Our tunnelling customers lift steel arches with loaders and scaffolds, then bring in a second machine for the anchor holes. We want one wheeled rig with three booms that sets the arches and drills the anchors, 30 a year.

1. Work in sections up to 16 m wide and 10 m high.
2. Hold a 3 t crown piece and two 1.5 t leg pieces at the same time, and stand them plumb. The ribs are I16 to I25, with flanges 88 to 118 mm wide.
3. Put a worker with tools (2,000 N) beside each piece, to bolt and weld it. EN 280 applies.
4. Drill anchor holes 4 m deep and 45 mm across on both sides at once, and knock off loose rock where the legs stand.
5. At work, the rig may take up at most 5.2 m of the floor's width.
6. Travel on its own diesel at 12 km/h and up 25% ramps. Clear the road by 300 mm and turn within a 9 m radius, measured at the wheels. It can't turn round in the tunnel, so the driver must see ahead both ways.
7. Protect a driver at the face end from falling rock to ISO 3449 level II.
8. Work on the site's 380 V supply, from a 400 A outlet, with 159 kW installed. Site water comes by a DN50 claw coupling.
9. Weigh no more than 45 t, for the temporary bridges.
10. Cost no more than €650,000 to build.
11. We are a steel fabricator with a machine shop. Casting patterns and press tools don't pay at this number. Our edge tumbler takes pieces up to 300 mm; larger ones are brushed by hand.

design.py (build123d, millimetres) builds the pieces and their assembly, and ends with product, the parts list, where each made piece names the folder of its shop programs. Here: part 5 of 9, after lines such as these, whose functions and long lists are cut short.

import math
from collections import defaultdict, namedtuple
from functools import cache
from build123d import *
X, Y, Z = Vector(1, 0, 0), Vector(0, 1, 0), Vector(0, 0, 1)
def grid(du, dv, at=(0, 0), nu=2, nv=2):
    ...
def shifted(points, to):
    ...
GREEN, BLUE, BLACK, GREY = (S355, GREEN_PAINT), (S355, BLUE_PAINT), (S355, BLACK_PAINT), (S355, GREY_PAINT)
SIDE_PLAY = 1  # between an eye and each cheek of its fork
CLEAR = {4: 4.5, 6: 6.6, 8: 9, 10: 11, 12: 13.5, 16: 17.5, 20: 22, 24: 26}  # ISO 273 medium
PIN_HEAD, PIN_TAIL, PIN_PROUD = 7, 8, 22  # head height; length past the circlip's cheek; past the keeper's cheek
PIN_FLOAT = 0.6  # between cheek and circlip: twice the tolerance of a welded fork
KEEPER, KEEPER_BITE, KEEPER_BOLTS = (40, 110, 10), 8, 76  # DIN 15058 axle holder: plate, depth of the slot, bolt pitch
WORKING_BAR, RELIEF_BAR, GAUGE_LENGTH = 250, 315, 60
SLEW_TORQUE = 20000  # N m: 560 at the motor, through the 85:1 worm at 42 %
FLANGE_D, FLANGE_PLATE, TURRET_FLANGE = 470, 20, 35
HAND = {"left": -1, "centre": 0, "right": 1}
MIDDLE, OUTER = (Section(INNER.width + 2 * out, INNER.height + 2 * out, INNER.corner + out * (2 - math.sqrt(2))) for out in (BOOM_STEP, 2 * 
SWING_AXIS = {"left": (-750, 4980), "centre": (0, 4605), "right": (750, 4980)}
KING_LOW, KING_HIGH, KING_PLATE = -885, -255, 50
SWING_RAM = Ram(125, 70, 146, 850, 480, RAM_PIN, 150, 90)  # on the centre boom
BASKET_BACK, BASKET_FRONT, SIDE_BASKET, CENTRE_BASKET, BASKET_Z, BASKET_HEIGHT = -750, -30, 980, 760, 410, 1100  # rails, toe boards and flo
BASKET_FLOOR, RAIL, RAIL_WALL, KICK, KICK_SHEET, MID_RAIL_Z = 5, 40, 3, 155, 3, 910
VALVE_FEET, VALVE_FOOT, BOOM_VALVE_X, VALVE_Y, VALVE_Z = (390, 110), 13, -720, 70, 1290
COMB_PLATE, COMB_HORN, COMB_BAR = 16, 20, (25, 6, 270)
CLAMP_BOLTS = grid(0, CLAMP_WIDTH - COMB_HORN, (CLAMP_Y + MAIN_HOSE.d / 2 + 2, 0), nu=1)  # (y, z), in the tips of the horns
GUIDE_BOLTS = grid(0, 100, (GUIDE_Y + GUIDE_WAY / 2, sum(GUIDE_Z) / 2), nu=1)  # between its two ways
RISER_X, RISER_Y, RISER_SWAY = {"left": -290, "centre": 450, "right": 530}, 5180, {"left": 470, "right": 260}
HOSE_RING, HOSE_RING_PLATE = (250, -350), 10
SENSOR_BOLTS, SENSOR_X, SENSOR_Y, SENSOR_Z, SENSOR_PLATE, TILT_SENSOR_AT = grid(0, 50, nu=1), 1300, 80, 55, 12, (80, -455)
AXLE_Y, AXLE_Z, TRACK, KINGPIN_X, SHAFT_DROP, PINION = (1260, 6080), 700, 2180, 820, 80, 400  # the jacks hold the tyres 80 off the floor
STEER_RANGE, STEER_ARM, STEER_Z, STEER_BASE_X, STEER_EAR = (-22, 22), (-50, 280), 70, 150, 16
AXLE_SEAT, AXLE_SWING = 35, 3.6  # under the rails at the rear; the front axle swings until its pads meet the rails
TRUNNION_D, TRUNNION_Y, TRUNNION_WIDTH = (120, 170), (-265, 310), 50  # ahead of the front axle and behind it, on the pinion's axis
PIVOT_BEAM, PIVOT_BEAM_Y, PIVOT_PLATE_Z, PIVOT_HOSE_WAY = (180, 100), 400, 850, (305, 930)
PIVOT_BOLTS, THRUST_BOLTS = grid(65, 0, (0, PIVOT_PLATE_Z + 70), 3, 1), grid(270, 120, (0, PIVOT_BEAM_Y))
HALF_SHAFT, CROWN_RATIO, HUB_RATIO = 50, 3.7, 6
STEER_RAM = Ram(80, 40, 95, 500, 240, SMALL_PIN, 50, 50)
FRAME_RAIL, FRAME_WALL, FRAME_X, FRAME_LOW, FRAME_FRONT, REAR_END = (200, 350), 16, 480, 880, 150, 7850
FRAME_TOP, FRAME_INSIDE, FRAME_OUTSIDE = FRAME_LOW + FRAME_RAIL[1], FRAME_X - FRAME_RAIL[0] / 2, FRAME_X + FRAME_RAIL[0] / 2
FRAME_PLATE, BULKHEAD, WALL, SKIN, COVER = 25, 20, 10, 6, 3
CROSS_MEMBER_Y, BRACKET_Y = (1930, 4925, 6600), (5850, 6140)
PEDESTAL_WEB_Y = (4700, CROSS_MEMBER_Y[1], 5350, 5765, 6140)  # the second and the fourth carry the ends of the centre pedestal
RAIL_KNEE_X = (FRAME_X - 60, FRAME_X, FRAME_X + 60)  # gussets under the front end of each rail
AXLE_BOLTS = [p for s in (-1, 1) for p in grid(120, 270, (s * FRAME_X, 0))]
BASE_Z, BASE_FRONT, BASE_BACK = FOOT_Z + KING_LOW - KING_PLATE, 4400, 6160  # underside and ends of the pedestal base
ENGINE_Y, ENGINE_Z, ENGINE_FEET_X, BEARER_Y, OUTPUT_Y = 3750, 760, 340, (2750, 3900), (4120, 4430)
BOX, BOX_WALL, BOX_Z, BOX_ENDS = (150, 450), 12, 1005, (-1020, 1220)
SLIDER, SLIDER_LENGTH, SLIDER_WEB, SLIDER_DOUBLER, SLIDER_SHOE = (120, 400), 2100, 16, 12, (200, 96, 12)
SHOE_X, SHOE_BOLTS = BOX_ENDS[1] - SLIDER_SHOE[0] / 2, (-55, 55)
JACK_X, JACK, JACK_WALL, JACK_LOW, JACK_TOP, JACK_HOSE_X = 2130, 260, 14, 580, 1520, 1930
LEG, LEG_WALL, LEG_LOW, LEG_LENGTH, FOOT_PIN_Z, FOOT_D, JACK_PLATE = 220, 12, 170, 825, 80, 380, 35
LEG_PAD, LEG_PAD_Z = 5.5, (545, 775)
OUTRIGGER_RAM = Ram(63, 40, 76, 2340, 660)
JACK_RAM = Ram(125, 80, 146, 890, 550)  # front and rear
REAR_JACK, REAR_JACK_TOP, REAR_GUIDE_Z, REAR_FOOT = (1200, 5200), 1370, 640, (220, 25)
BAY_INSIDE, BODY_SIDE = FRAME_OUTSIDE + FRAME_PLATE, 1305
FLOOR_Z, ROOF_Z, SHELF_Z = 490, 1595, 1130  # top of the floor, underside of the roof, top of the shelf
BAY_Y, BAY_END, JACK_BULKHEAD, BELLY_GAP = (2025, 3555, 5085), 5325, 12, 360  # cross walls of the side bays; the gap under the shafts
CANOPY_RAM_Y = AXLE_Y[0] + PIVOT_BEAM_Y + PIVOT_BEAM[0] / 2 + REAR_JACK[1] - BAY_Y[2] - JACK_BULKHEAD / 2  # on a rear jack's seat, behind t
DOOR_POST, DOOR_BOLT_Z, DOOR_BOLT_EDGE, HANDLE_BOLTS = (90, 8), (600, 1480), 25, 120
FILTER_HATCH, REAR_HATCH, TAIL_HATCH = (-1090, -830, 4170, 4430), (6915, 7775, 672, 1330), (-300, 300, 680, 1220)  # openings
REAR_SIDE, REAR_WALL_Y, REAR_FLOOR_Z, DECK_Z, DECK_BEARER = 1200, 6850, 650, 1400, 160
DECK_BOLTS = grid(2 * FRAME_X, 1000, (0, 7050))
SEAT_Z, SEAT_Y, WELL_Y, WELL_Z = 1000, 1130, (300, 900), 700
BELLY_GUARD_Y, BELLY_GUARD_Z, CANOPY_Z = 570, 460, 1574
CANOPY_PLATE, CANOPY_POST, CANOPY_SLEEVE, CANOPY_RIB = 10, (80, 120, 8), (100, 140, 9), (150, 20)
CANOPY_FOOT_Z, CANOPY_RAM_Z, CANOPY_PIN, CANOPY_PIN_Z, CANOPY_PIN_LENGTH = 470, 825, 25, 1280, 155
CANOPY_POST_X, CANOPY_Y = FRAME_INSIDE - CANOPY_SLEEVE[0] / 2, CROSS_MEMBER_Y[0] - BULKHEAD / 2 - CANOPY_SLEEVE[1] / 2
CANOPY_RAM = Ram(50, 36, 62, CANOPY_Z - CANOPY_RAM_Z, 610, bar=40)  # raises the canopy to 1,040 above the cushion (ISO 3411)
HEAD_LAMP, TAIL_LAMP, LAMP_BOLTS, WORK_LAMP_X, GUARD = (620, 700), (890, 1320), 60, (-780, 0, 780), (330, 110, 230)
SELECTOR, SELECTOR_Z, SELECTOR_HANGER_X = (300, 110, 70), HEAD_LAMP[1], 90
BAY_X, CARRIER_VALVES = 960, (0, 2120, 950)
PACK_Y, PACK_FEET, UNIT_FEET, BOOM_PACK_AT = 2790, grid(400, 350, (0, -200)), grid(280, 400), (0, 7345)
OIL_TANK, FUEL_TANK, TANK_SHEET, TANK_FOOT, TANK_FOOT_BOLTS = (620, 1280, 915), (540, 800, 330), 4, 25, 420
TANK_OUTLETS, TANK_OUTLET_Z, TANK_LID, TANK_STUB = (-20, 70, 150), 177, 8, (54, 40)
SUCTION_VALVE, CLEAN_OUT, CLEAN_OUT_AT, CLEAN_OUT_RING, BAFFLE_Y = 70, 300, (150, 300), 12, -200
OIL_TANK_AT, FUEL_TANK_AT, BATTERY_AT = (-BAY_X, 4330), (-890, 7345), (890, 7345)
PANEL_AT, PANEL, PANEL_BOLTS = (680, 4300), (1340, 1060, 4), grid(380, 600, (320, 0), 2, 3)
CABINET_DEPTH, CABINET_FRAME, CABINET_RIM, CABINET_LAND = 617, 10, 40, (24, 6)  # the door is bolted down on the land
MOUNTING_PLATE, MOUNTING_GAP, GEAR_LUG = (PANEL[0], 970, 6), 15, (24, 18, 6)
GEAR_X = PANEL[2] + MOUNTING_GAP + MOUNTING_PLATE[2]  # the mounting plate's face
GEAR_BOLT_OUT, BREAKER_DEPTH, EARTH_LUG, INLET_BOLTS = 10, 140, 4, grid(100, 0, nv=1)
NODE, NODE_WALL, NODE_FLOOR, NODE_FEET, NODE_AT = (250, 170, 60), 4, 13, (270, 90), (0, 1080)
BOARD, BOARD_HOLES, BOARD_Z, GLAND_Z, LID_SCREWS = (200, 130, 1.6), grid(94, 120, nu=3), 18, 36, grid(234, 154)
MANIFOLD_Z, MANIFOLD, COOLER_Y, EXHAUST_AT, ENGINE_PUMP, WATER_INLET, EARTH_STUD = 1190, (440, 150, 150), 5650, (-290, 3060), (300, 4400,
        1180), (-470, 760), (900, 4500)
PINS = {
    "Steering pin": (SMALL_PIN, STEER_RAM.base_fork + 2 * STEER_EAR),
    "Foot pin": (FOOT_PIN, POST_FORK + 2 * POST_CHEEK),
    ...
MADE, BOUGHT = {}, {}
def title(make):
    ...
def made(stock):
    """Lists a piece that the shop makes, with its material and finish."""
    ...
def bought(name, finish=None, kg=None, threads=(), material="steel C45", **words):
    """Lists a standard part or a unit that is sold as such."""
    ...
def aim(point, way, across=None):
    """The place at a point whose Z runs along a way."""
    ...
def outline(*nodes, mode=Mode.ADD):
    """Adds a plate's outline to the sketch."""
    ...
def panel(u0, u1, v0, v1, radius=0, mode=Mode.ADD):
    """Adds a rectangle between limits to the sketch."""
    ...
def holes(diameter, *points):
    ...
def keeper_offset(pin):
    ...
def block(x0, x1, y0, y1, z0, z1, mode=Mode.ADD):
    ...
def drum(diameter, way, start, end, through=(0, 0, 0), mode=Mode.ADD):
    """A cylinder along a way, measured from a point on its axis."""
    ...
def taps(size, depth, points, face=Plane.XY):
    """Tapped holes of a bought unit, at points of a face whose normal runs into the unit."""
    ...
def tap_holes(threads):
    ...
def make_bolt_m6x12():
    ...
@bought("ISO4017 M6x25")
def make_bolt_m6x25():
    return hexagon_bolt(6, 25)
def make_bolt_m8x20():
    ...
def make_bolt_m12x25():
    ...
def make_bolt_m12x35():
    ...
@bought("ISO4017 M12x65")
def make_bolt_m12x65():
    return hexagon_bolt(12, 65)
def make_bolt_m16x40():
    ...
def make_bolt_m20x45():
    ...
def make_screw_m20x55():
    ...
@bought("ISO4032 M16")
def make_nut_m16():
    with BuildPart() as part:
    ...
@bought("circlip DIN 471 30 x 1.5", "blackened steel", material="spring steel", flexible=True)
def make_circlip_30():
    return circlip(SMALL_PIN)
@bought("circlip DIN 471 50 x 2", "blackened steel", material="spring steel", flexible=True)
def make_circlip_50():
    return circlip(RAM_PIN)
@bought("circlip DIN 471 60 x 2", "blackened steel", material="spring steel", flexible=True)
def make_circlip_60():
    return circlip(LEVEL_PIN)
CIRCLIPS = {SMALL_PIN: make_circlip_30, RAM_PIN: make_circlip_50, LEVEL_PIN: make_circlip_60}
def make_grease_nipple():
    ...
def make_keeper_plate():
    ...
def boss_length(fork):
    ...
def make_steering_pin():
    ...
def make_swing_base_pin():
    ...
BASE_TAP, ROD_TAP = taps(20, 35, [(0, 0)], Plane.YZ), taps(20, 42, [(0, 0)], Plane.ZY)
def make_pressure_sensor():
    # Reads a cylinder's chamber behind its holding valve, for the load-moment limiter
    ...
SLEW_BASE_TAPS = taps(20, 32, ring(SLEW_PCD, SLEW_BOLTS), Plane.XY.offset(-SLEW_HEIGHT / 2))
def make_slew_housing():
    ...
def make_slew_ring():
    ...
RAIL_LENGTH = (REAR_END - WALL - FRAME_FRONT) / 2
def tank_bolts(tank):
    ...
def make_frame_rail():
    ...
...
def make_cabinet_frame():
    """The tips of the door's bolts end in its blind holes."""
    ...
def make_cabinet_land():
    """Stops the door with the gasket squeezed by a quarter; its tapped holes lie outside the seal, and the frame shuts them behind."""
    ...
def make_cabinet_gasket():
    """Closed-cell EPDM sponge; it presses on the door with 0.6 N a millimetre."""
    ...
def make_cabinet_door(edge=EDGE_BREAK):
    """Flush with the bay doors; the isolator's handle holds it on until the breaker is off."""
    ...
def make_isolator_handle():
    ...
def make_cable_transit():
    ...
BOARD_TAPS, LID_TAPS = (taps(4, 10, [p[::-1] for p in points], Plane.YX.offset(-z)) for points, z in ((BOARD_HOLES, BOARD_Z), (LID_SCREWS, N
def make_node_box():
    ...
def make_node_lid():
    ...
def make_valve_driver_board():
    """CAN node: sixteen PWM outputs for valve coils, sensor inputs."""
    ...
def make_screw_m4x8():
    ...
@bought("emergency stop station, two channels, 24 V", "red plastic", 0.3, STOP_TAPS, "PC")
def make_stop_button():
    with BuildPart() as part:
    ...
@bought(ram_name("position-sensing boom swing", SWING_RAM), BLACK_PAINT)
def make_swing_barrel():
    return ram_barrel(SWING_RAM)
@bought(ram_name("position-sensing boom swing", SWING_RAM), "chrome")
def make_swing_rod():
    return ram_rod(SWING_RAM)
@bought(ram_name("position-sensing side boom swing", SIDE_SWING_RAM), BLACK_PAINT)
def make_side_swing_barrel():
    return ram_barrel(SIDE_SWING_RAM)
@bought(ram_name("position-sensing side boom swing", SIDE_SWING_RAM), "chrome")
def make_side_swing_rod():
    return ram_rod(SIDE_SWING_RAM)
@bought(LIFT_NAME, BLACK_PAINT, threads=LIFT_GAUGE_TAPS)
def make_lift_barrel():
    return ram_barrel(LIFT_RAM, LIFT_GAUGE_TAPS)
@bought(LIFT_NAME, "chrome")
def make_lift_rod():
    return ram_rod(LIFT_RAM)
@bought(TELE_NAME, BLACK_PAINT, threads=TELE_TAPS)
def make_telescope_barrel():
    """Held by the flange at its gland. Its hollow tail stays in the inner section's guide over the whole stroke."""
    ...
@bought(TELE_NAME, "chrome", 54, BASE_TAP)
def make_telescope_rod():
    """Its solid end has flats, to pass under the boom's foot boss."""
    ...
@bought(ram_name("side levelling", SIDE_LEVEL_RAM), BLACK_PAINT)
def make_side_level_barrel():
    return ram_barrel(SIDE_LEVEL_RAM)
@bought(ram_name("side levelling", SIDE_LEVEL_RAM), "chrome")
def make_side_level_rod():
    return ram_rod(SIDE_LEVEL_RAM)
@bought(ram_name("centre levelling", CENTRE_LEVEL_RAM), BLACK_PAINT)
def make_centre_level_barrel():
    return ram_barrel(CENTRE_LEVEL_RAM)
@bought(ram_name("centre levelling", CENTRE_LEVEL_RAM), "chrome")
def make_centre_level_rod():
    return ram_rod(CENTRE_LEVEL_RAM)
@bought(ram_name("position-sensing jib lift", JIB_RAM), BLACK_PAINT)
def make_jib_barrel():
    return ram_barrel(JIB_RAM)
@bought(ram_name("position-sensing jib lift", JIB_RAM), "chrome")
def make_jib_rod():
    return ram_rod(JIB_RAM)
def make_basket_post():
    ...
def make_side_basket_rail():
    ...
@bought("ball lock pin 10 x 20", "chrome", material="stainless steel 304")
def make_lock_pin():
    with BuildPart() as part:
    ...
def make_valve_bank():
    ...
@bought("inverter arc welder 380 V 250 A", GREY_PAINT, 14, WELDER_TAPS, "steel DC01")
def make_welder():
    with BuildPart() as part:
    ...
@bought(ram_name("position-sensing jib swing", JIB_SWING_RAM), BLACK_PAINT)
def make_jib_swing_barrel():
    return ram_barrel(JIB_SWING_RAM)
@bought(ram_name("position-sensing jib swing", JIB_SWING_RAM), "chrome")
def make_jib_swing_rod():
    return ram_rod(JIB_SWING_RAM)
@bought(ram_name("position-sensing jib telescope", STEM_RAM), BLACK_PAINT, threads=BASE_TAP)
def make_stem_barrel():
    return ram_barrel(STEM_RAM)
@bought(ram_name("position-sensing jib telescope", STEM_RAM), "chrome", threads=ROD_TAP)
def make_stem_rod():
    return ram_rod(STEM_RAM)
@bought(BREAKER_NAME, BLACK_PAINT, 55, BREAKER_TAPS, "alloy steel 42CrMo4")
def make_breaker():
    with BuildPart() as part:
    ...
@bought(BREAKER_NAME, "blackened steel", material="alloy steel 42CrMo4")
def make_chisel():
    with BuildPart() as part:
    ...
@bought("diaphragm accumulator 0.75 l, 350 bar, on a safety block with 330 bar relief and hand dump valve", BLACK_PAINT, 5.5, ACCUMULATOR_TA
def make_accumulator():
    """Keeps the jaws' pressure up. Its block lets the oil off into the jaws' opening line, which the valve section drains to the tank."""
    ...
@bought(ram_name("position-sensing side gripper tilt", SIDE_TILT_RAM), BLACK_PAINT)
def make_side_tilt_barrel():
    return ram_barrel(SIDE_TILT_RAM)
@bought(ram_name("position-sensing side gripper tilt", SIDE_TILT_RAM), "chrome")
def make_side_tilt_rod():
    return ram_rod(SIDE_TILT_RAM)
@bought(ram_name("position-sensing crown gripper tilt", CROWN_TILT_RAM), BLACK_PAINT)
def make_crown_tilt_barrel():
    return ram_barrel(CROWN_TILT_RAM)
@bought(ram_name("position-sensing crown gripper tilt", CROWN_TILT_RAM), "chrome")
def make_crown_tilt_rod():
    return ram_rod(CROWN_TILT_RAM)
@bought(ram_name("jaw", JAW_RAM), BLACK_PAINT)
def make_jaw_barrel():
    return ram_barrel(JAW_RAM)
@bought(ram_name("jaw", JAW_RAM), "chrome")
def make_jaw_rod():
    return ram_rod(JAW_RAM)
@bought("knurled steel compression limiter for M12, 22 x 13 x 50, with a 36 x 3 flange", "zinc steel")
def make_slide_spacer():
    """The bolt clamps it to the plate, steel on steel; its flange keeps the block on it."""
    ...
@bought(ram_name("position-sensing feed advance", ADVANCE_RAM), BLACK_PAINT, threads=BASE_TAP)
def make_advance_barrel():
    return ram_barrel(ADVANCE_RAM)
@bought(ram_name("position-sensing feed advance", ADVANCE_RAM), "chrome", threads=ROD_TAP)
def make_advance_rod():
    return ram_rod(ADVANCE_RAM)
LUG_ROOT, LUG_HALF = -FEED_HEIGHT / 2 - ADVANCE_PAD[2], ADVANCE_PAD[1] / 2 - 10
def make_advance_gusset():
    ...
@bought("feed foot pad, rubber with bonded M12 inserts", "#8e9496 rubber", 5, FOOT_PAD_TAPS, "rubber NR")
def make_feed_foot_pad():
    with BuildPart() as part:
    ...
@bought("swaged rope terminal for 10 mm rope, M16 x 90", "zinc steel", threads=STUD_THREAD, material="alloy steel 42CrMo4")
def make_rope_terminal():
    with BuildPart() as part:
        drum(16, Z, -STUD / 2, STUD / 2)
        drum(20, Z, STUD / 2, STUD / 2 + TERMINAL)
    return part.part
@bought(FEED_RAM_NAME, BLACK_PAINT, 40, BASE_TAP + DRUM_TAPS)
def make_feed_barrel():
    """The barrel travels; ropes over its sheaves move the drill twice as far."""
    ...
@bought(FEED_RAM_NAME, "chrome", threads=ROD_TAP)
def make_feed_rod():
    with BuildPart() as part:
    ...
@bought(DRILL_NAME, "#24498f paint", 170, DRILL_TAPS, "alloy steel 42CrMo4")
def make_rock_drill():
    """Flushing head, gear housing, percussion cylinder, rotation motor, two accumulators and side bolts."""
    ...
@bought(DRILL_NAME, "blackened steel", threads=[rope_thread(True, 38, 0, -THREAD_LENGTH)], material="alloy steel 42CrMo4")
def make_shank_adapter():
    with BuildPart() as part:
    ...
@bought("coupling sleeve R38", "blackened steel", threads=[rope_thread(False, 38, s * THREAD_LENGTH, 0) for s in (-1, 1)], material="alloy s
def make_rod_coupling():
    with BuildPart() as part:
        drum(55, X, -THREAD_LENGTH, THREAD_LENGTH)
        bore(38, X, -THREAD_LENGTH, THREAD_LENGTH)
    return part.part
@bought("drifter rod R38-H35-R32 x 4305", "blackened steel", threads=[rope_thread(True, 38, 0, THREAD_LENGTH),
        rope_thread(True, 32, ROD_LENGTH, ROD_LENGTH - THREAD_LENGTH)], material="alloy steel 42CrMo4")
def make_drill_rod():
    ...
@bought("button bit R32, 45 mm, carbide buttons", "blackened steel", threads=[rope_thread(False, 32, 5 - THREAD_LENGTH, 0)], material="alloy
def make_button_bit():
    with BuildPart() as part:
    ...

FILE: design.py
@made(GREEN)
def make_hose_clamp_bar():
    """Its outer holes bolt it to a clamp, its inner ones to a guide."""
    with BuildPart() as part:
        with BuildSketch(Plane.XZ):
            RectangleRounded(COMB_BAR[0], COMB_BAR[2], 5)
            for (_, low), (_, high) in (CLAMP_BOLTS, GUIDE_BOLTS):
                holes(CLEAR[8], *grid(0, high - low, nu=1))
        extrude(amount=-COMB_BAR[1])
    return part.part

@made(GREY)
def make_hose_hanger():
    with BuildPart() as part:
        with BuildSketch(Plane.YZ):
            wall = MIDDLE.width / 2 + 5
            outline((wall, 100), (wall, -230), (*HOSE_RING, 85), (wall + 40, -230), (wall + 40, 100))
            holes(126, HOSE_RING)
        extrude(amount=HOSE_RING_PLATE / 2, both=True)
    return part.part


@made(GREEN)
def make_sensor_bracket():
    with BuildPart() as part:
        with BuildSketch(Plane.YZ):
            panel(0, SENSOR_Y + 30, -45, 45)
            holes(CLEAR[6], *shifted(SENSOR_BOLTS, (SENSOR_Y, 0)))
        extrude(amount=SENSOR_PLATE / 2, both=True)
    return part.part


SENSOR_TAPS = taps(6, 16, SENSOR_BOLTS)


@bought("draw-wire length and angle sensor 5 m, 24 V, CANopen", "black plastic", 1.4, SENSOR_TAPS, "PA6-GF30")
def make_boom_sensor():
    with BuildPart() as part:
        block(-40, 40, -40, 40, 0, 80)
        drum(150, X, -40, 40, (0, 0, 85))
        tap_holes(SENSOR_TAPS)
    return part.part


@bought("two-channel tilt sensor 24 V, CANopen Safety", "black plastic", 0.2, SENSOR_TAPS, "PA6-GF30")
def make_tilt_sensor():
    with BuildPart() as part:
        block(-25, 25, -35, 35, 0, 34)
        tap_holes(SENSOR_TAPS)
    return part.part


@bought("inductive safety switch 24 V, 10 mm range", "yellow plastic", 0.15, SENSOR_TAPS, "PA6-GF30")
def make_gangway_switch():
    # The boom and its jib move only while it senses the stowed gangway
    with BuildPart() as part:
        block(-20, 20, -35, 35, 0, 24)
        tap_holes(SENSOR_TAPS)
    return part.part


# ---------------------------------------------------------------- layout: links, joints and the order of assembly

PLACES, BODIES, BOXES, LINKS = defaultdict(list), defaultdict(list), {}, {}
JOINS, JOINTS, LOOPS, COUPLES, STOPS, DRIVES, TOOLS, CABLES, ORDER = ([] for _ in range(9))
HERE, OVER, ABOUT = Location(), Rot(180, 0, 0), Rot(0, 0, 180)


def rounded(vector, digits=3):
    return [round(v, digits) for v in vector]


def pair(y, x=0, z=0):
    """Two places, to the right and left of a link's middle plane."""
    return [Pos(x, s * y, z) for s in (-1, 1)]


def stacked(z, x=0, y=0):
    """Two places, below and above a link's middle plane."""
    return [Pos(x, y, s * z) for s in (-1, 1)]


def sides(x, y=0, z=0):
    """Two places, on either side of the carrier."""
    return [Pos(s * x, y, z) for s in (-1, 1)]


@cache
def corners_of(make):
    box = make().bounding_box()
    return [Pos(x, y, z) for x in (box.min.X, box.max.X) for y in (box.min.Y, box.max.Y) for z in (box.min.Z, box.max.Z)]


def abut(a, b):
    """Whether the boxes of two copies share a face or more."""
    shared = sorted(min(p[1], q[1]) - max(p[0], q[0]) for p, q in zip(BOXES[a], BOXES[b]))
    return shared[0] > -0.6 and shared[1] > 1


class Link:
    """Pieces that move as one. They are put together on a bench, in the link's own frame, and then mounted."""

    def __init__(self, name, frame, body=None):
        self.name, self.frame, self.body, self.steps = name, frame, body or name, []
        LINKS[name] = self

    def at(self, point):
        return (self.frame * Pos(Vector(point))).position

    def way(self, way):
        return (self.at(way) - self.frame.position).normalized()

    def copy(self, make, place):
        PLACES[title(make)].append(self.frame * place)
        name = f"{title(make)}-{len(PLACES[title(make)])}"
        BOXES[name] = [(min(v), max(v)) for v in zip(*((place * c).position for c in corners_of(make)))]
        BODIES[self.body].append(name)
        return name

    def step(self, names, way, travel, *further):
        """The way in, told from the place outward: one straight move, and any further ones."""
        moves = [Vector(way).normalized() * travel, *map(Vector, further)]
        path = {"path": [rounded(self.way(m) * m.length) for m in moves]} if further else {"from": rounded(self.way(way), 7), "travel": round(travel)}
        self.steps.append({"put": names, **(path if self.steps else {})})

    def put(self, make, places=HERE, way=Z, to=(), join="weld", travel=None):
        """Puts copies in place, each from its way, and joins each to those of `to` that it lies against."""
        places, names = places if isinstance(places, list) else [places], []
        for k, place in enumerate(places):
            names.append(name := self.copy(make, place))
            own = Vector(way[k % len(way)] if isinstance(way, list) else way)
            self.step([name], own, travel or 60 + sum(abs(w) * (high - low) for w, (low, high) in zip(own, BOXES[name])))
            JOINS.extend([name, other, join] for other in to if abut(name, other))
        return names

    def bolts(self, make, points, way, travel=None, further=(), singly=False):
        """Bolts whose heads bear at the points and face along the way."""
        names = [self.copy(make, aim(p, way)) for p in points]
        for some in [[name] for name in names] if singly else [names]:
            self.step(some, way, travel or 5 - corners_of(make)[0].position.Z, *further)

    def bolt_into(self, make, place, threads, grip, **way_in):
        """Bolts through a plate of thickness grip into the tapped holes of a unit."""
        ends = [[(place * Pos(t[k])).position for k in ("from", "to")] for t in threads]
        way = (ends[0][0] - ends[0][1]).normalized()
        self.bolts(make, [mouth + way * grip for mouth, _ in ends], way, **way_in)

    def unit(self, make, place, way, bolt, grip, travel=250, further=(), singly=False):
        """A bought unit, bolted from behind the plate that carries it."""
        self.step([self.copy(make, place)], way, travel, *further)
        self.bolt_into(bolt, place, BOUGHT[title(make)]["threads"], grip, singly=singly)

    def pin(self, make, centre, way, keeper=None, fork=None, further=()):
        """A pin with its circlip, or with its keeper plate on the given side; its far end stands out of a narrower fork."""
        size, grip = PINS[title(make)]
        place = aim(centre, way, keeper) * Pos(0, 0, ((fork or grip) - grip) / 2)
        shaft = [self.copy(make, place)]
        self.step(shaft, way, grip + 15, *further)
        if keeper is None:
            self.put(CIRCLIPS[size], place * Pos(0, 0, -grip / 2 - PIN_FLOAT), -way, shaft, "snap", PIN_TAIL + 3)
        else:
            seat = place * Pos(keeper_offset(size), 0, grip / 2 + KEEPER[2] / 2)
            self.put(make_keeper_plate, seat, keeper, travel=KEEPER_BITE + 4)
            self.bolts(make_bolt_m12x25, [(seat * Pos(*p, KEEPER[2] / 2)).position for p in grid(0, KEEPER_BOLTS, nu=1)], way)
            self.put(make_grease_nipple, place * Pos(0, 0, grip / 2 + PIN_PROUD), way, travel=12)

    def bushes(self, make, boss, centre, way, fork):
        for out in (way, -way):
            self.put(make, aim(Vector(centre) + out * (boss_length(fork) / 2), out), out, boss, "press")

    def mount(self, on, way, travel, *further):
        """Takes the link from its bench to the link that carries it."""
        on.steps.append({"group": self.name, "steps": self.steps})
        self.steps = on.steps
        self.step(["@" + self.name], way, travel, *further)


OUT_X, OUT_Y, OUT_Z = [-X, X], [-Y, Y], [-Z, Z]  # the ways that the two copies of a pair come from


def joint(name, kind, on, moves, axis, limits=None, now=0, at=(0, 0, 0), **words):
    """A joint at a point of the moving link; its range is counted from where it stands now."""
    span = {"range": [round(v - now, 2) for v in limits]} if limits else {}
    JOINTS.append({"name": name, "type": kind, "on": on.body, "moves": moves.body, "at": rounded(moves.at(at)), "axis": list(moves.way(axis)), **span,
            **words})


def in_tree_order(joints, body="carrier"):
    return [j for first in joints if first["on"] == body for j in (first, *in_tree_order(joints, first["moves"]))]


def drive(name, by, rated, speed, brake=True):
    DRIVES.append({"joint": name, "by": by, "rated": round(rated), "peak": round(rated * RELIEF_BAR / WORKING_BAR), "speed": speed, "brake": brake})


def thrust(ram, pulls=False):
    # A cylinder is rated as it pushes, unless its work pulls on it: then the rod's area comes off
    return ram.bar / 10 * math.pi / 4 * (ram.bore ** 2 - pulls * ram.rod ** 2)


def ram_hinge(name, on, moves, axis, limits, now, speed, ram, parts, base, tip, way, pins, keepers=(None, None), travel=300, side=1, inverted=False,
        further=(), together=False, pulls=False):
    """A hinge that a cylinder works between a point of each link; it is rated at the cylinder's mean lever."""
    joint(name, "hinge", on, moves, axis, limits, now)
    first, second = (moves, on) if inverted else (on, moves)
    a, b, pivot, normal = first.at(base), second.at(tip), moves.frame.position, moves.way(-axis if inverted else axis)
    barrel = Link(name + " barrel", Plane(a, b - a, (b - a).cross(normal)).location)
    rod = Link(name + " rod", barrel.frame * Pos((b - a).length, 0, 0))
    by = [barrel.copy(parts[0], HERE), rod.copy(parts[1], HERE)]
    moves.step(by, way, travel, *further)
    if together:
        moves.mount(on, -Vector(way), travel)
    for link, point, pin, keeper in zip((first, second), (base, tip), pins, keepers):
        link.pin(pin, point, Vector([link.way(v).dot(normal) * side for v in (X, Y, Z)]), keeper)
    joint(name + " cylinder", "hinge", first, barrel, Y)
    joint(name + " stroke", "slide", barrel, rod, X, (ram.closed, ram.closed + ram.stroke), (b - a).length)
    LOOPS.append({"between": [rod.body, second.body], "at": rounded(b), "axis": list(normal)})
    eyes = [pivot + (b - pivot).rotate(Axis((0, 0, 0), normal), limits[0] - now + k * (limits[1] - limits[0]) / 8) for k in range(9)]
    lengths = [(eye - a).length for eye in eyes]
    assert ram.closed <= min(lengths) and max(lengths) <= ram.closed + ram.stroke, f"{name} needs {min(lengths):.0f} to {max(lengths):.0f}"
    lever = sum(abs((eye - pivot).cross((eye - a).normalized()).dot(normal)) for eye in eyes) / len(eyes)
    drive(name, by, thrust(ram, pulls) * lever / 1000, speed)


def ram_slide(name, on, moves, axis, ram, now, speed, by, **words):
    """A slide that a cylinder works directly; the piston's travel ends it."""
    joint(name, "slide", on, moves, axis, (0, ram.stroke), now, **words)
    STOPS.extend({"joint": name, "at": end - now, "between": by} for end in (0, ram.stroke))
    drive(name, by, thrust(ram), speed)


def pressure_sensors(name, link, body, place, threads, travel, *further):
    """Screws a sensor into each gauge port of a barrel; the place and the way in are told in the link's frame."""
    for k, thread in enumerate(threads, 1):
        seat = place * aim(thread["from"], Vector(thread["from"]) - Vector(thread["to"]))
        sensor = Link(f"{name} pressure {k}", link.frame * seat, body)
        link.step([sensor.copy(make_pressure_sensor, HERE)], seat.z_axis.direction, travel, *further)


def fit_slew(name, fixed, place, turning, ring_place, speed, parts=(make_slew_housing, make_slew_ring), torque=SLEW_TORQUE, **way_in):
    """Bolts a slew drive's housing to one link; its ring belongs to the other."""
    by = [fixed.copy(parts[0], place), turning.copy(parts[1], ring_place)]
    fixed.step(by, place.z_axis.direction, 200)
    fixed.bolt_into(make_bolt_m20x45, place, SLEW_BASE_TAPS, FLANGE_PLATE, **way_in)
    Link(name + " motor", fixed.frame * place, fixed.body)
    drive(name, by, torque, speed, brake=parts[0] is make_slew_housing)


# ---------------------------------------------------------------- layout: carrier


def both_sides(y=0):
    """For a wall drawn on the +x side: its places on the left and on the right."""
    return [Pos(0, y, 0) * ABOUT, Pos(0, y, 0)]


def either_way_up(z):
    """For a level plate drawn on the -x side: its places on the left and, turned over, on the right."""
    return [Pos(0, 0, z), Pos(0, 0, z) * Rot(0, 180, 0)]


def valve_bank(link, name, place):
    Link(name, link.frame * place, link.body)
    link.put(make_valve_bank, place, place.z_axis.direction)
    link.bolts(make_bolt_m12x25, [(place * Pos(*p, VALVE_FOOT)).position for p in grid(*VALVE_FEET)], place.z_axis.direction)


def fill_node(link, name, place):
    """The board and the lid of a valve node."""
    Link(name, link.frame * place, link.body)
    way = place.z_axis.direction
    link.put(make_valve_driver_board, place * Pos(0, 0, BOARD_Z), way)
    link.bolt_into(make_screw_m4x8, place, BOARD_TAPS, BOARD[2])
    link.put(make_node_lid, place * Pos(0, 0, NODE[2] + 1), way)
    link.bolt_into(make_screw_m4x8, place, LID_TAPS, 2)


def node_box(link, name, place, travel=None):
    way = place.z_axis.direction
    link.put(make_node_box, place, way, travel=travel)
    link.bolts(make_bolt_m6x12, [(place * Pos(*p, GEAR_LUG[2])).position for p in grid(*NODE_FEET)], way)
    fill_node(link, name, place)

def weld_frame(carrier):
    """The main frame with its outrigger boxes, pedestals and fixed bodywork."""
    put = carrier.put
    rail = [[aim((s * FRAME_X, FRAME_FRONT + k * RAIL_LENGTH, (FRAME_LOW + FRAME_TOP) / 2), Y) for k in (0, 1)] for s in (-1, 1)]
    rails = put(make_frame_rail, rail[0][0])
    rails += put(make_frame_rail, rail[0][1], Z, rails)
    members = put(make_cross_member, [Pos(0, y, 0) for y in CROSS_MEMBER_Y], X, rails)
    rails += put(make_frame_rail, rail[1][0], X, members)
    rails += put(make_frame_rail, rail[1][1], X, members + rails)
    put(make_axle_seat, sides(FRAME_X, AXLE_Y[1], FRAME_LOW - AXLE_SEAT / 2), -Z, rails)
    pivot = put(make_pivot_plate, Pos(0, AXLE_Y[0] + TRUNNION_Y[0] + TRUNNION_WIDTH - FRAME_PLATE, 0), -Z, rails)
    plates = put(make_frame_side, sides(FRAME_OUTSIDE + FRAME_PLATE / 2), OUT_X, rails)
    put(make_engine_bearer, [Pos(0, y, ENGINE_Z - BULKHEAD / 2) for y in BEARER_Y], -Z, plates, travel=400)
    put(make_valve_shelf, Pos(CARRIER_VALVES) * Pos(0, 0, -BULKHEAD / 2), Z, rails, travel=400)
    webs = put(make_pedestal_bulkhead, [Pos(0, y, 0) for y in PEDESTAL_WEB_Y], Z, rails + plates + members)
    webs += put(make_base_bracket, [p for y in BRACKET_Y for p in both_sides(y)], Z, plates)
    put(make_valve_shelf, [Pos(0, y, MANIFOLD_Z - BULKHEAD / 2) for y in (RISER_Y, COOLER_Y)], Z, rails, travel=500)
    belly = put(make_bay_floor, either_way_up(FLOOR_Z - BULKHEAD / 2), -Z, plates)
    walls = put(make_jack_bulkhead, both_sides(BAY_Y[2]) + both_sides(BAY_END - JACK_BULKHEAD / 2), Z, plates + belly)
    for make, z in ((make_rear_jack_seat, REAR_JACK_TOP), (make_rear_jack_guide, REAR_GUIDE_Z)):
        put(make, [p * turn for p, turn in zip(sides(REAR_JACK[0], 0, z + FRAME_PLATE / 2), (Rot(0, 180, 0), HERE))], OUT_X, walls)
    base = put(make_pedestal_base, Pos(0, 0, BASE_Z + KING_PLATE / 2), Z, plates + webs + walls)
    for name in SWING_AXIS:
        pedestal(carrier, name, base)

    boxes = []
    for turn, way in ((ABOUT, -X), (HERE, X)):
        at = turn * Pos(0, -BOX[0] / 2, BOX_Z)
        box = put(make_outrigger_box, at * aim((BOX_ENDS[0], 0, 0), X), -Y, rails + boxes)
        put(make_outrigger_box_end, at * Pos(BOX_ENDS[0] - BULKHEAD / 2, 0, 0), -way, box)
        put(make_outrigger_mouth, at * Pos(BOX_ENDS[1] - BULKHEAD / 2, 0, 0), way, box)
        boxes += box
    knee = Rot(0, 0, 90) * Pos(-FLANGE_PLATE, 0, -LUG_ROOT)  # the same blank as on a feed; it ties a rail to the back of the box
    put(make_advance_gusset, [p * knee for x in RAIL_KNEE_X for p in sides(x, FRAME_FRONT, FRAME_LOW)], -Z, rails + boxes)
    put(make_lamp_hanger, sides(HEAD_LAMP[0], -BOX[0] / 2), -Z, boxes)
    put(make_lamp_hanger, sides(SELECTOR_HANGER_X, -BOX[0] / 3), -Z, boxes)  # for the selector valve
    put(make_lamp_guard, [Pos(x, -BOX[0], BOX_Z + 25) for x in WORK_LAMP_X], -Y, boxes)

    bays = put(make_bay_wall, both_sides(BAY_Y[0]), Z, plates + belly) + put(make_bay_partition, both_sides(BAY_Y[1]), Z, plates + belly)
    put(make_bay_shelf, sides(BAY_MIDDLE, 0, SHELF_Z - WALL / 2), OUT_X, bays)
    put(make_bay_roof, either_way_up(ROOF_Z + SKIN / 2), OUT_X, bays)
    for y in DOOR_POST_Y:
        put(make_door_post, sides(DOOR_X - DOOR_POST[1] / 2, y), OUT_X, bays + walls)
    hoods = put(make_front_hood, sides(BAY_MIDDLE), -Y, bays, travel=200)
    put(make_hood_cheek, sides(BODY_SIDE + SKIN / 2), OUT_X, hoods)
    put(make_rear_fender, sides(BAY_MIDDLE, 0, DECK_Z - WALL / 2), OUT_X, plates + walls)
    rear = put(make_rear_bay_wall, both_sides(REAR_WALL_Y), OUT_X, rails) + put(make_tail_wall, Pos(0, REAR_END - WALL / 2, 0), Y, rails)
    rear += put(make_rear_floor, Pos(0, 0, REAR_FLOOR_Z - WALL / 2), -Z, rear)
    put(make_rear_cheek, sides(REAR_SIDE + SKIN / 2), OUT_X, rear)
    put(make_deck_bearer, [aim((x, y - 100, FRAME_TOP + DECK_BEARER / 2), Y) for x, y in DECK_BOLTS[::2]], Z, rails)
    well = put(make_foot_well, HERE, Z, rails + pivot)
    well += put(make_belly_guard, HERE, -Z, well)
    put(make_well_side, sides(FRAME_INSIDE + SKIN / 2), -Z, well)
    beam = put(make_pivot_beam, aim((0, AXLE_Y[0] + PIVOT_BEAM_Y, FRAME_LOW - PIVOT_BEAM[1] / 2), X), -Z, rails)
    put(make_axle_seat, Pos(0, AXLE_Y[0] + PIVOT_BEAM_Y, FRAME_LOW - PIVOT_BEAM[1] - AXLE_SEAT / 2) * Rot(0, 0, 90), -Z, beam)
    put(make_rear_jack_seat, Pos(0, CANOPY_RAM_Y - REAR_JACK[1], CANOPY_RAM_Z - FRAME_PLATE / 2), -Z, beam)  # for the canopy's cylinder
    put(make_canopy_sleeve, sides(CANOPY_POST_X, CANOPY_Y, FRAME_LOW), Z, rails + members)
    for place in sides(FRAME_X + 40):
        hoop = put(make_guard_hoop, place, Z, rails)
        put(make_hoop_rail, place * aim((0, HOOP[0][1] + HOOP_D / 2, HOOP_RAIL_Z), Y), -place.position.normalized(), hoop)


def outrigger(carrier, name, turn):
    side = Link(name + " outrigger box", turn, carrier.body)
    side.steps = carrier.steps
    slider, leg = Link(name + " outrigger", turn), Link(name + " front jack", turn)
    at = Pos(0, -BOX[0] / 2, BOX_Z)
    flanges = slider.put(make_slider_flange, at * Pos(0, 0, (BULKHEAD - SLIDER[1]) / 2))
    webs = slider.put(make_slider_web, [at * p for p in pair((SLIDER[0] - SLIDER_WEB) / 2)], Z, flanges)
    flanges += slider.put(make_slider_flange, at * Pos(0, 0, (SLIDER[1] - BULKHEAD) / 2), Z, webs)
    slider.put(make_mouth_shoe, [at * p for p in stacked((SLIDER[1] + SLIDER_SHOE[2]) / 2, SLIDER_END - SLIDER_LENGTH + SLIDER_SHOE[0] / 2)], OUT_Z, flanges)
    end = slider.put(make_slider_end, Pos(SLIDER_END + BULKHEAD / 2, 0, BOX_Z), X, flanges + webs)
    slider.put(make_slider_doubler, [at * p for p in pair((SLIDER[0] + SLIDER_DOUBLER) / 2)], OUT_Y, webs + end)
    tube = slider.put(make_jack_tube, Pos(JACK_X, 0, JACK_LOW), X, end)
    slider.put(make_jack_cap, Pos(JACK_X, 0, JACK_TOP + JACK_PLATE / 2), Z, tube)
    slider.put(make_jack_collar, Pos(JACK_X, 0, JACK_LOW + FRAME_PLATE), -Z, tube)

    sole = leg.put(make_leg_sole, Pos(JACK_X, 0, LEG_LOW - JACK_PLATE / 2))
    shank = leg.put(make_jack_leg, Pos(JACK_X, 0, LEG_LOW), Z, sole)
    leg.put(make_foot_lug, [p * OVER for p in pair((SWING_RAM.base_fork + BULKHEAD) / 2, JACK_X, 2 * FOOT_PIN_Z)], -Z, sole)
    for way in OUT_X + OUT_Y:
        leg.put(make_leg_pad, [aim(Vector(JACK_X, 0, LEG_LOW + z) + way * (LEG / 2), way) for z in LEG_PAD_Z], way, shank, "press")

    base, tip = at * Pos(BOX_ENDS[0], 0, 0), at * Pos(SLIDER_END, 0, 0)
    by = [side.copy(make_outrigger_barrel, base), slider.copy(make_outrigger_rod, tip)]
    side.step(by, X, BOX_ENDS[1] - BOX_ENDS[0] + 50)
    side.bolt_into(make_bolt_m20x45, base, BASE_TAP, BULKHEAD)
    slider.mount(carrier, X, SLIDER_LENGTH)
    slider.bolt_into(make_bolt_m20x45, tip, ROD_TAP, BULKHEAD, travel=JACK + 60)
    for way in OUT_Z:
        side.put(make_mouth_shoe, at * Pos(SHOE_X, 0, way.Z * ((BOX[1] - SLIDER_SHOE[2]) / 2 - BOX_WALL)), X)
        side.bolts(make_bolt_m8x20, [(at * Pos(SHOE_X + x, 0, way.Z * BOX[1] / 2)).position for x in SHOE_BOLTS], way)
    ram_slide(name + " outrigger slide", carrier, slider, X, OUTRIGGER_RAM, OUTRIGGER_RAM.stroke, 50, by)

    top, bottom = aim((JACK_X, 0, JACK_TOP), -X, -Z), aim((JACK_X, 0, LEG_LOW), X, -Z)
    by = [slider.copy(make_jack_barrel, top), leg.copy(make_jack_rod, bottom)]
    slider.step(by, -Z, JACK_TOP - JACK_LOW + 50)
    slider.bolt_into(make_screw_m20x55, top, BASE_TAP, JACK_PLATE)
    pressure_sensors(name + " front jack", slider, slider.body, top, JACK_GAUGE_TAP, 2 * GAUGE_LENGTH)
    ram_slide(name + " front jack lift", slider, leg, -Z, JACK_RAM, JACK_TOP - LEG_LOW - JACK_RAM.closed, 30, by)
    leg.mount(carrier, -Z, LEG_LENGTH)
    leg.bolt_into(make_screw_m20x55, bottom, ROD_TAP, JACK_PLATE)

    foot = Link(name + " jack foot", turn * Pos(JACK_X, 0, 0))
    plate = foot.put(make_jack_foot, Pos(0, 0, FRAME_PLATE / 2))
    foot.put(make_foot_lug, pair((SWING_RAM.base_fork - BULKHEAD) / 2 - SIDE_PLAY), Z, plate)
    foot.mount(carrier, -Z, 200)
    leg.pin(make_swing_base_pin, (JACK_X, 0, FOOT_PIN_Z), -Y)
    joint(name + " foot rock", "hinge", leg, foot, Y, (-12, 12), at=(0, 0, FOOT_PIN_Z), holds_by="load", after={name + " front jack lift": -100})


def rear_jack(carrier, name, x):
    foot = Link(name + " rear jack", HERE)
    y, rod_end = REAR_JACK[1], REAR_FOOT[1] + BULKHEAD
    top, bottom = aim((x, y, REAR_JACK_TOP), X * -HAND[name], -Z), aim((x, y, rod_end), X, -Z)
    by = [carrier.copy(make_jack_barrel, top), foot.copy(make_jack_rod, bottom)]
    carrier.step(by, -Z, REAR_JACK_TOP - FLOOR_Z + 80)
    carrier.bolt_into(make_bolt_m20x45, top, BASE_TAP, FRAME_PLATE)
    pressure_sensors(name + " jack", carrier, carrier.body, top, JACK_GAUGE_TAP, 260, Z * 150, X * (HAND[name] * 700))
    plate = foot.put(make_rear_foot, Pos(x, y, REAR_FOOT[1] / 2))
    foot.put(make_rear_foot_hub, Pos(x, y, rod_end - BULKHEAD / 2), Z, plate)
    foot.mount(carrier, -Z, 100)
    foot.bolt_into(make_bolt_m20x45, bottom, ROD_TAP, BULKHEAD)
    ram_slide(name + " rear jack lift", carrier, foot, -Z, JACK_RAM, REAR_JACK_TOP - rod_end - JACK_RAM.closed, 30, by)


def axle_under(carrier, shafts, name, frame):
    """The front axle swings, the rear one is bolted fast. One cylinder steers a knuckle, and the track rod takes the other along."""
    axle = Link(name + " axle", frame, carrier.body if name == "rear" else None)
    unit = [axle.copy(make_axle_housing, HERE), shafts.copy(make_axle_pinion, shafts.frame.inverse() * frame * Pos(0, PINION, -SHAFT_DROP))]
    halves = Link(name + " half shafts", frame)
    unit.append(halves.copy(make_half_shafts, HERE))
    joint(name + " differential", "hinge", axle, halves, X)
    COUPLES.append({"follows": name + " differential", "drive": "travel drive", "ratio": round(axle.way(X).X / CROWN_RATIO, 4),
            "between": [unit[2], unit[1]], "unit": True})
    knuckles, wheels = [], []
    for turn, sense in ((HERE, 1), (ABOUT, -1)):
        place = frame * turn * Pos(KINGPIN_X, 0, 0)
        corner = f"{name} {'right' if place.position.X > 0 else 'left'}"
        knuckles.append(Link(corner + " knuckle", place))
        wheels.append(Link(corner + " wheel", place))
        unit += [knuckles[-1].copy(make_steering_knuckle, HERE), wheels[-1].copy(make_wheel_hub, HERE)]
        joint(corner + " wheel turn", "hinge", knuckles[-1], wheels[-1], X, at=(200, 0, 0))
        COUPLES.append({"follows": corner + " wheel turn", "drive": name + " differential", "ratio": round(sense / HUB_RATIO, 4),
                "between": [unit[-1], unit[2]], "unit": True})
    x, y = STEER_ARM
    rod = Link(name + " track rod", frame * Pos(0, y, STEER_Z))
    axle.step(unit + [carrier.copy(make, frame) for make in (make_trunnion_support, make_thrust_support) if name == "front"], Z, 0)
    axle.step([rod.copy(make_track_rod, HERE)], Y, 140)
    for knuckle, wheel, s in zip(knuckles, wheels, (1, -1)):
        knuckle.steps = axle.steps
        knuckle.pin(make_steering_pin, (x, s * y, STEER_Z), Z)
        wheel.steps = carrier.steps
    ram_hinge(name + " steering", axle, knuckles[0], Z, STEER_RANGE, 0, 10, STEER_RAM, (make_steering_barrel, make_steering_rod),
              (STEER_BASE_X, -y, STEER_Z), (x, -y, STEER_Z), -Y, (make_steering_pin, make_steering_pin), travel=140, side=-1)
    axle.mount(carrier, -Z, 700)
    if name == "rear":
        axle.bolts(make_screw_m20x55, [(*p, FRAME_LOW - AXLE_SEAT - FRAME_PLATE - AXLE_Z) for p in AXLE_BOLTS], -Z)
    else:
        carrier.bolts(make_screw_m20x55, [axle.at((*p, THRUST_SEAT_Z - FRAME_PLATE)) for p in THRUST_BOLTS], -Z)
        carrier.bolts(make_screw_m20x55, [(x, AXLE_Y[0] + TRUNNION_Y[0], z) for x, z in PIVOT_BOLTS], -Y)
        joint("axle swing", "hinge", carrier, axle, Y, (-AXLE_SWING, AXLE_SWING), at=(0, 0, -SHAFT_DROP), holds_by="load")
        STOPS.extend({"joint": "axle swing", "at": s * AXLE_SWING, "between": [unit[0], f"Frame rail-{2 - s}"]} for s in (-1, 1))
    joint(name + " track rod swing", "hinge", knuckles[0], rod, Z, at=(KINGPIN_X + x, 0, 0))
    joint(name + " steering follower", "hinge", axle, knuckles[1], Z)
    LOOPS.append({"between": [rod.body, knuckles[1].body], "at": rounded(rod.at((-KINGPIN_X - x, 0, 0))), "axis": [0, 0, 1]})
    return wheels


def running_gear(carrier):
    shafts = Link("propeller shafts", Pos(0, 0, AXLE_Z - SHAFT_DROP))
    shafts.steps = carrier.steps
    wheels = axle_under(carrier, shafts, "front", Pos(0, AXLE_Y[0], AXLE_Z)) + axle_under(carrier, shafts, "rear", Pos(0, AXLE_Y[1], AXLE_Z) * ABOUT)
    unit = [carrier.copy(make_diesel_engine, HERE), carrier.copy(make_transmission, HERE), shafts.copy(make_transmission_output, HERE)]
    carrier.step(unit, Z, 60, Y * -150, Z * 2000)
    carrier.bolts(make_bolt_m16x40, [(s * ENGINE_FEET_X, y, ENGINE_Z + BULKHEAD) for s in (-1, 1) for y in BEARER_Y], Z)
    spans = ((AXLE_Y[0] + PINION, OUTPUT_Y[0]), (OUTPUT_Y[1], AXLE_Y[1] - PINION))
    for make, (start, end) in zip((make_front_propeller_shaft, make_rear_propeller_shaft), spans):
        shafts.put(make, HERE, -Z, travel=350)
        for y, way in ((start + SHAFT_FLANGE, Y), (end - SHAFT_FLANGE, -Y)):
            for x, z in SHAFT_BOLTS:
                shafts.bolts(make_bolt_m12x35, [(x, y, z)], way, further=(X * 1.5 * x, Z * -400))
    joint("travel drive", "hinge", carrier, shafts, Y, at=(0, sum(OUTPUT_Y) / 2, 0))
    drive("travel drive", unit[1:], 4000, 8470)
    return wheels


def tank_in(carrier, name, tank, at, floor, parts, bolt, grip):
    shell, outer_side, side, lid, top = parts
    vessel = Link(name, Pos(*at, floor + TANK_FOOT), carrier.body)
    walls = vessel.put(shell)
    vessel.put(make_tank_foot, pair(tank_bolts(tank)[1][1]), -Z, walls)
    vessel.put(make_drain_plug, HERE, -Z, walls)
    for make, way in zip((outer_side, side), OUT_X):
        walls += vessel.put(make, Pos(way * ((tank[0] - TANK_SHEET) / 2)), way, walls[:1])
    if tank == OIL_TANK:
        oil_tank_fittings(vessel, walls)
    vessel.put(lid, Pos(0, 0, tank[2]), Z, walls)
    vessel.put(top, Pos(0, 0, tank[2] + TANK_LID))
    vessel.bolts(make_bolt_m8x20, [(*p, tank[2] + TANK_LID + FILLER_FLANGE) for p in FILLER_BOLTS], Z)
    vessel.mount(carrier, Z, 30, Y * 25, X * -900)
    vessel.bolts(bolt, [(*p, -TANK_FOOT - grip) for p in tank_bolts(tank)], -Z)


def oil_tank_fittings(vessel, walls):
    """Three outlets in front for the electric pumps, and one through the frame for the diesel's."""
    vessel.put(make_oil_tank_baffle, Pos(0, BAFFLE_Y, 0), Z, walls, travel=OIL_TANK[2] + 60)
    outlets = [aim((x, -OIL_TANK[1] / 2, TANK_OUTLET_Z), -Y, Z) for x in TANK_OUTLETS] + [aim((OIL_TANK[0] / 2, *SIDE_OUTLET), X, Z)]
    for k, place in enumerate(outlets):
        vessel.put(make_suction_valve, place * Pos(0, 0, TANK_STUB[1]), place.z_axis.direction, walls)
        Link(f"tank outlet {k}", vessel.frame * place * Pos(0, 0, TANK_STUB[1] + SUCTION_VALVE), vessel.body)
    vessel.put(make_cleanout_cover, aim((-OIL_TANK[0] / 2, *CLEAN_OUT_AT), -X), -X, walls)


def power_units(carrier):
    valve_bank(carrier, "carrier valves", Pos(CARRIER_VALVES))
    carrier.unit(make_selector_valve, aim((0, -BOX[0] / 3 - WALL / 2, SELECTOR_Z), -Y), -Y, make_bolt_m8x20, WALL)
    for way in OUT_X:
        carrier.unit(make_drilling_power_pack, Pos(way.X * BAY_X, PACK_Y, FLOOR_Z), way, make_bolt_m16x40, BULKHEAD, 800)
        carrier.unit(make_water_pump if way.X < 0 else make_air_compressor, Pos(way.X * BAY_MIDDLE, PACK_Y, SHELF_Z), way, make_bolt_m12x25, WALL, 800)
    carrier.unit(make_boom_power_pack, Pos(*BOOM_PACK_AT, REAR_FLOOR_Z) * ABOUT, Z, make_bolt_m12x25, WALL, 50, (Y * 1100,))
    carrier.unit(make_battery_box, Pos(*BATTERY_AT, REAR_FLOOR_Z), Z, make_bolt_m12x25, WALL, 50, (X * 600,))
    carrier.put(make_water_inlet, aim((WATER_INLET[0], REAR_END, WATER_INLET[1]), Y), Y)
    carrier.bolts(make_bolt_m8x20, [(x, REAR_END + WALL, z) for x, z in shifted(INLET_BOLTS, WATER_INLET)], Y)
    tank_in(carrier, "oil tank", OIL_TANK, OIL_TANK_AT, FLOOR_Z,
            (make_oil_tank_shell, make_oil_tank_outer_side, make_oil_tank_side, make_oil_tank_lid, make_return_filter), make_bolt_m12x35, BULKHEAD)
    tank_in(carrier, "fuel tank", FUEL_TANK, FUEL_TANK_AT, REAR_FLOOR_Z,
            (make_fuel_tank_shell, make_fuel_tank_side, make_fuel_tank_side, make_fuel_tank_lid, make_tank_filter), make_bolt_m12x25, WALL)


def fit_gear(gear, make, at):
    """A unit comes in by the doorway, and is bolted to the mounting plate from the front."""
    gear.put(make, aim((GEAR_X, *at), X), X, travel=CABINET_DEPTH + 60)
    gear.bolts(make_bolt_m6x12, [(GEAR_X + GEAR_LUG[2], *p) for p in shifted(gear_bolts(make), at)], X)


def switch_cabinet(carrier):
    """A welded box with a gasketed door; every cable leaves by the transit in its back."""
    gear = Link("switch panel", Pos(*PANEL_AT, FLOOR_Z), carrier.body)
    box = gear.put(make_switch_panel)
    box += gear.put(make_cabinet_side, pair((PANEL[0] + PANEL[2]) / 2), OUT_Y, box)
    gear.put(make_mounting_plate, Pos(GEAR_X, 0, 0), X, box[1:], travel=CABINET_DEPTH + 60)
    rim = gear.put(make_cabinet_frame, Pos(CABINET_DEPTH, 0, 0), X, box)
    gear.put(make_cabinet_land, Pos(CABINET_DEPTH + CABINET_FRAME, 0, 0), X, rim)
    gear.unit(make_cable_transit, aim((PANEL[2], *TRANSIT_AT), X), X, make_bolt_m6x12, PANEL[2], CABINET_DEPTH + 60)
    for make, at in SWITCHGEAR:
        fit_gear(gear, make, at)
    for name, at in zip((*HAND, "carrier"), PANEL_NODES):
        node_box(gear, name + " node", aim((GEAR_X, *at), X, Z), CABINET_DEPTH + 60)
    gear.put(make_cabinet_gasket, Pos(CABINET_DEPTH + CABINET_FRAME, 0, 0), X, rim, "glue")
    gear.mount(carrier, X, 800)
    gear.bolts(make_bolt_m12x25, [(*p, PANEL[2]) for p in PANEL_BOLTS], Z, 80, (X * 700,))
    carrier.step([carrier.copy(make_earth_lug, Pos(*EARTH_STUD, FLOOR_Z + PANEL[2]))], Z, 60, X * 600)
    carrier.bolts(make_bolt_m12x25, [(*EARTH_STUD, FLOOR_Z + PANEL[2] + EARTH_LUG)], Z, 80, (X * 600,))
    door = Link("cabinet door", gear.frame * Pos(CABINET_DEPTH + CABINET_FRAME + CABINET_LAND[1], 0, 0), carrier.body)
    skin, behind = door.put(make_cabinet_door), Pos(-RAIL / 2, *CABINET_MIDDLE)
    # A frame of the baskets' tubes stiffens the door, just inside its seal
    skin += door.put(make_basket_post, [behind * p * aim(Y * -BASKET_HEIGHT / 2, Y) for p in stacked((SIDE_BASKET - 3 * RAIL) / 2)], -X, skin)
    door.put(make_side_basket_rail, [behind * p for p in pair((BASKET_HEIGHT + RAIL) / 2, 0, RAIL - SIDE_BASKET / 2)], -X, skin)
    for at in CABINET_HANDLES:
        door.unit(make_door_handle, aim((COVER, *at), X), X, make_bolt_m6x12, COVER)
    door.unit(make_isolator_handle, aim((COVER, *SWITCHGEAR[0][1]), X), X, make_bolt_m6x12, COVER, CABINET_DEPTH)
    door.mount(carrier, X, CABINET_DEPTH)
    door.bolts(make_bolt_m6x12, [(COVER, *p) for p in CABINET_BOLTS], X)

def covers_and_lamps(carrier):
    for way, turn in zip(OUT_X, (ABOUT, HERE)):
        for k, (start, end) in enumerate(zip(DOOR_POST_Y, DOOR_POST_Y[1:])):
            if way.X > 0 and start < PANEL_AT[1] < end:
                continue  # the switch cabinet has its own door
            door = Link(f"{'right' if way.X > 0 else 'left'} door {k + 1}", Pos(way.X * DOOR_X, (start + end) / 2, 0) * turn, carrier.body)
            if end - start == DOOR_WIDTH:
                door.put(make_bay_door, Pos(COVER / 2, 0, 0))
                door.unit(make_door_handle, aim((COVER, *HANDLE_AT), X), X, make_bolt_m6x12, COVER)
                door.mount(carrier, X, 100)
            else:
                door.steps = carrier.steps
                door.put(make_jack_hatch, Pos(COVER / 2, 0, 0), X)
            door.bolts(make_bolt_m8x20, [(COVER, *p) for p in door_bolts(end - start)], X)
        for point, out in (((way.X * HEAD_LAMP[0], -(BOX[0] + WALL) / 2, HEAD_LAMP[1]), -Y), ((way.X * TAIL_LAMP[0], REAR_END, TAIL_LAMP[1]), Y)):
            lamp = [carrier.copy(make, aim(point, out)) for make in (make_head_lamp, make_head_lamp_lens)]
            JOINS.append([*lamp, "glue"])
            carrier.step(lamp, out, 150)
            carrier.bolt_into(make_bolt_m8x20, aim(point, out), LAMP_TAPS, WALL)
    for x in WORK_LAMP_X:
        carrier.unit(make_work_lamp, aim((x, 5 - BOX[0] - GUARD[1] / 2, BOX_Z + 25 + GUARD[2] / 2 - SKIN), -Z), -X, make_bolt_m8x20, SKIN, GUARD[0],
                (Y * -200,))
    carrier.put(make_engine_bonnet)
    carrier.put(make_filter_hatch, either_way_up(ROOF_Z + SKIN + COVER / 2))
    hatches = [(s * x, y) for s in (-1, 1) for x, y in hatch_bolts(FILTER_HATCH)]
    carrier.bolts(make_bolt_m6x12, [(*p, ROOF_Z + SKIN + COVER) for p in BONNET_BOLTS + hatches], Z)
    for way in OUT_X:
        carrier.put(make_rear_hatch, Pos(way * (REAR_SIDE + SKIN + COVER / 2)), way)
        carrier.bolts(make_bolt_m6x12, [(way.X * (REAR_SIDE + SKIN + COVER), *p) for p in hatch_bolts(REAR_HATCH)], way)
    carrier.put(make_tail_hatch, Pos(0, REAR_END + COVER / 2, 0), Y)
    carrier.bolts(make_bolt_m6x12, [(x, REAR_END + COVER, z) for x, z in hatch_bolts(TAIL_HATCH)], Y)


def front_cab(carrier):
    """A low driving place between the rails; its canopy is lowered while the booms work, and raised and pinned for driving."""
    carrier.unit(make_driver_seat, Pos(0, SEAT_Y, SEAT_Z), Z, make_bolt_m12x25, SKIN, 800)
    carrier.unit(make_steering_desk, Pos(*FRONT_DESK_AT, WELL_Z), Z, make_bolt_m12x25, SKIN, 1000)
    canopy = Link("canopy", HERE)
    base, tip = aim((0, CANOPY_RAM_Y, CANOPY_RAM_Z), X, Z), aim((0, CANOPY_RAM_Y, CANOPY_Z), X, Z)
    by = [carrier.copy(make_canopy_barrel, base), canopy.copy(make_canopy_rod, tip)]
    carrier.step(by, Z, 800)
    carrier.bolt_into(make_bolt_m20x45, base, BASE_TAP, FRAME_PLATE)
    roof = canopy.put(make_front_canopy)
    posts = canopy.put(make_canopy_post, sides(CANOPY_POST_X, CANOPY_Y, CANOPY_FOOT_Z), -Z, roof)
    canopy.put(make_canopy_rib, sides(CANOPY_POST_X), -Z, roof + posts)
    canopy.mount(carrier, Z, CANOPY_Z - CANOPY_FOOT_Z)
    canopy.bolt_into(make_bolt_m20x45, tip, ROD_TAP, CANOPY_PLATE)
    drawn = {name + " canopy unlock": CANOPY_PIN_LENGTH + 10 for name in ("left", "right")}
    for name, x in zip(drawn, (-CANOPY_POST_X, CANOPY_POST_X)):
        lock = Link(name.replace("unlock", "pin"), aim((x, CANOPY_Y - CANOPY_SLEEVE[1] / 2, CANOPY_PIN_Z), -Y))
        lock.steps = carrier.steps
        lock.put(make_canopy_pin, travel=CANOPY_Y + 400)
        joint(name, "slide", carrier, lock, Z, (0, drawn[name]), loose=True)
    ram_slide("canopy lift", carrier, canopy, Z, CANOPY_RAM, 0, 50, by, after=drawn)
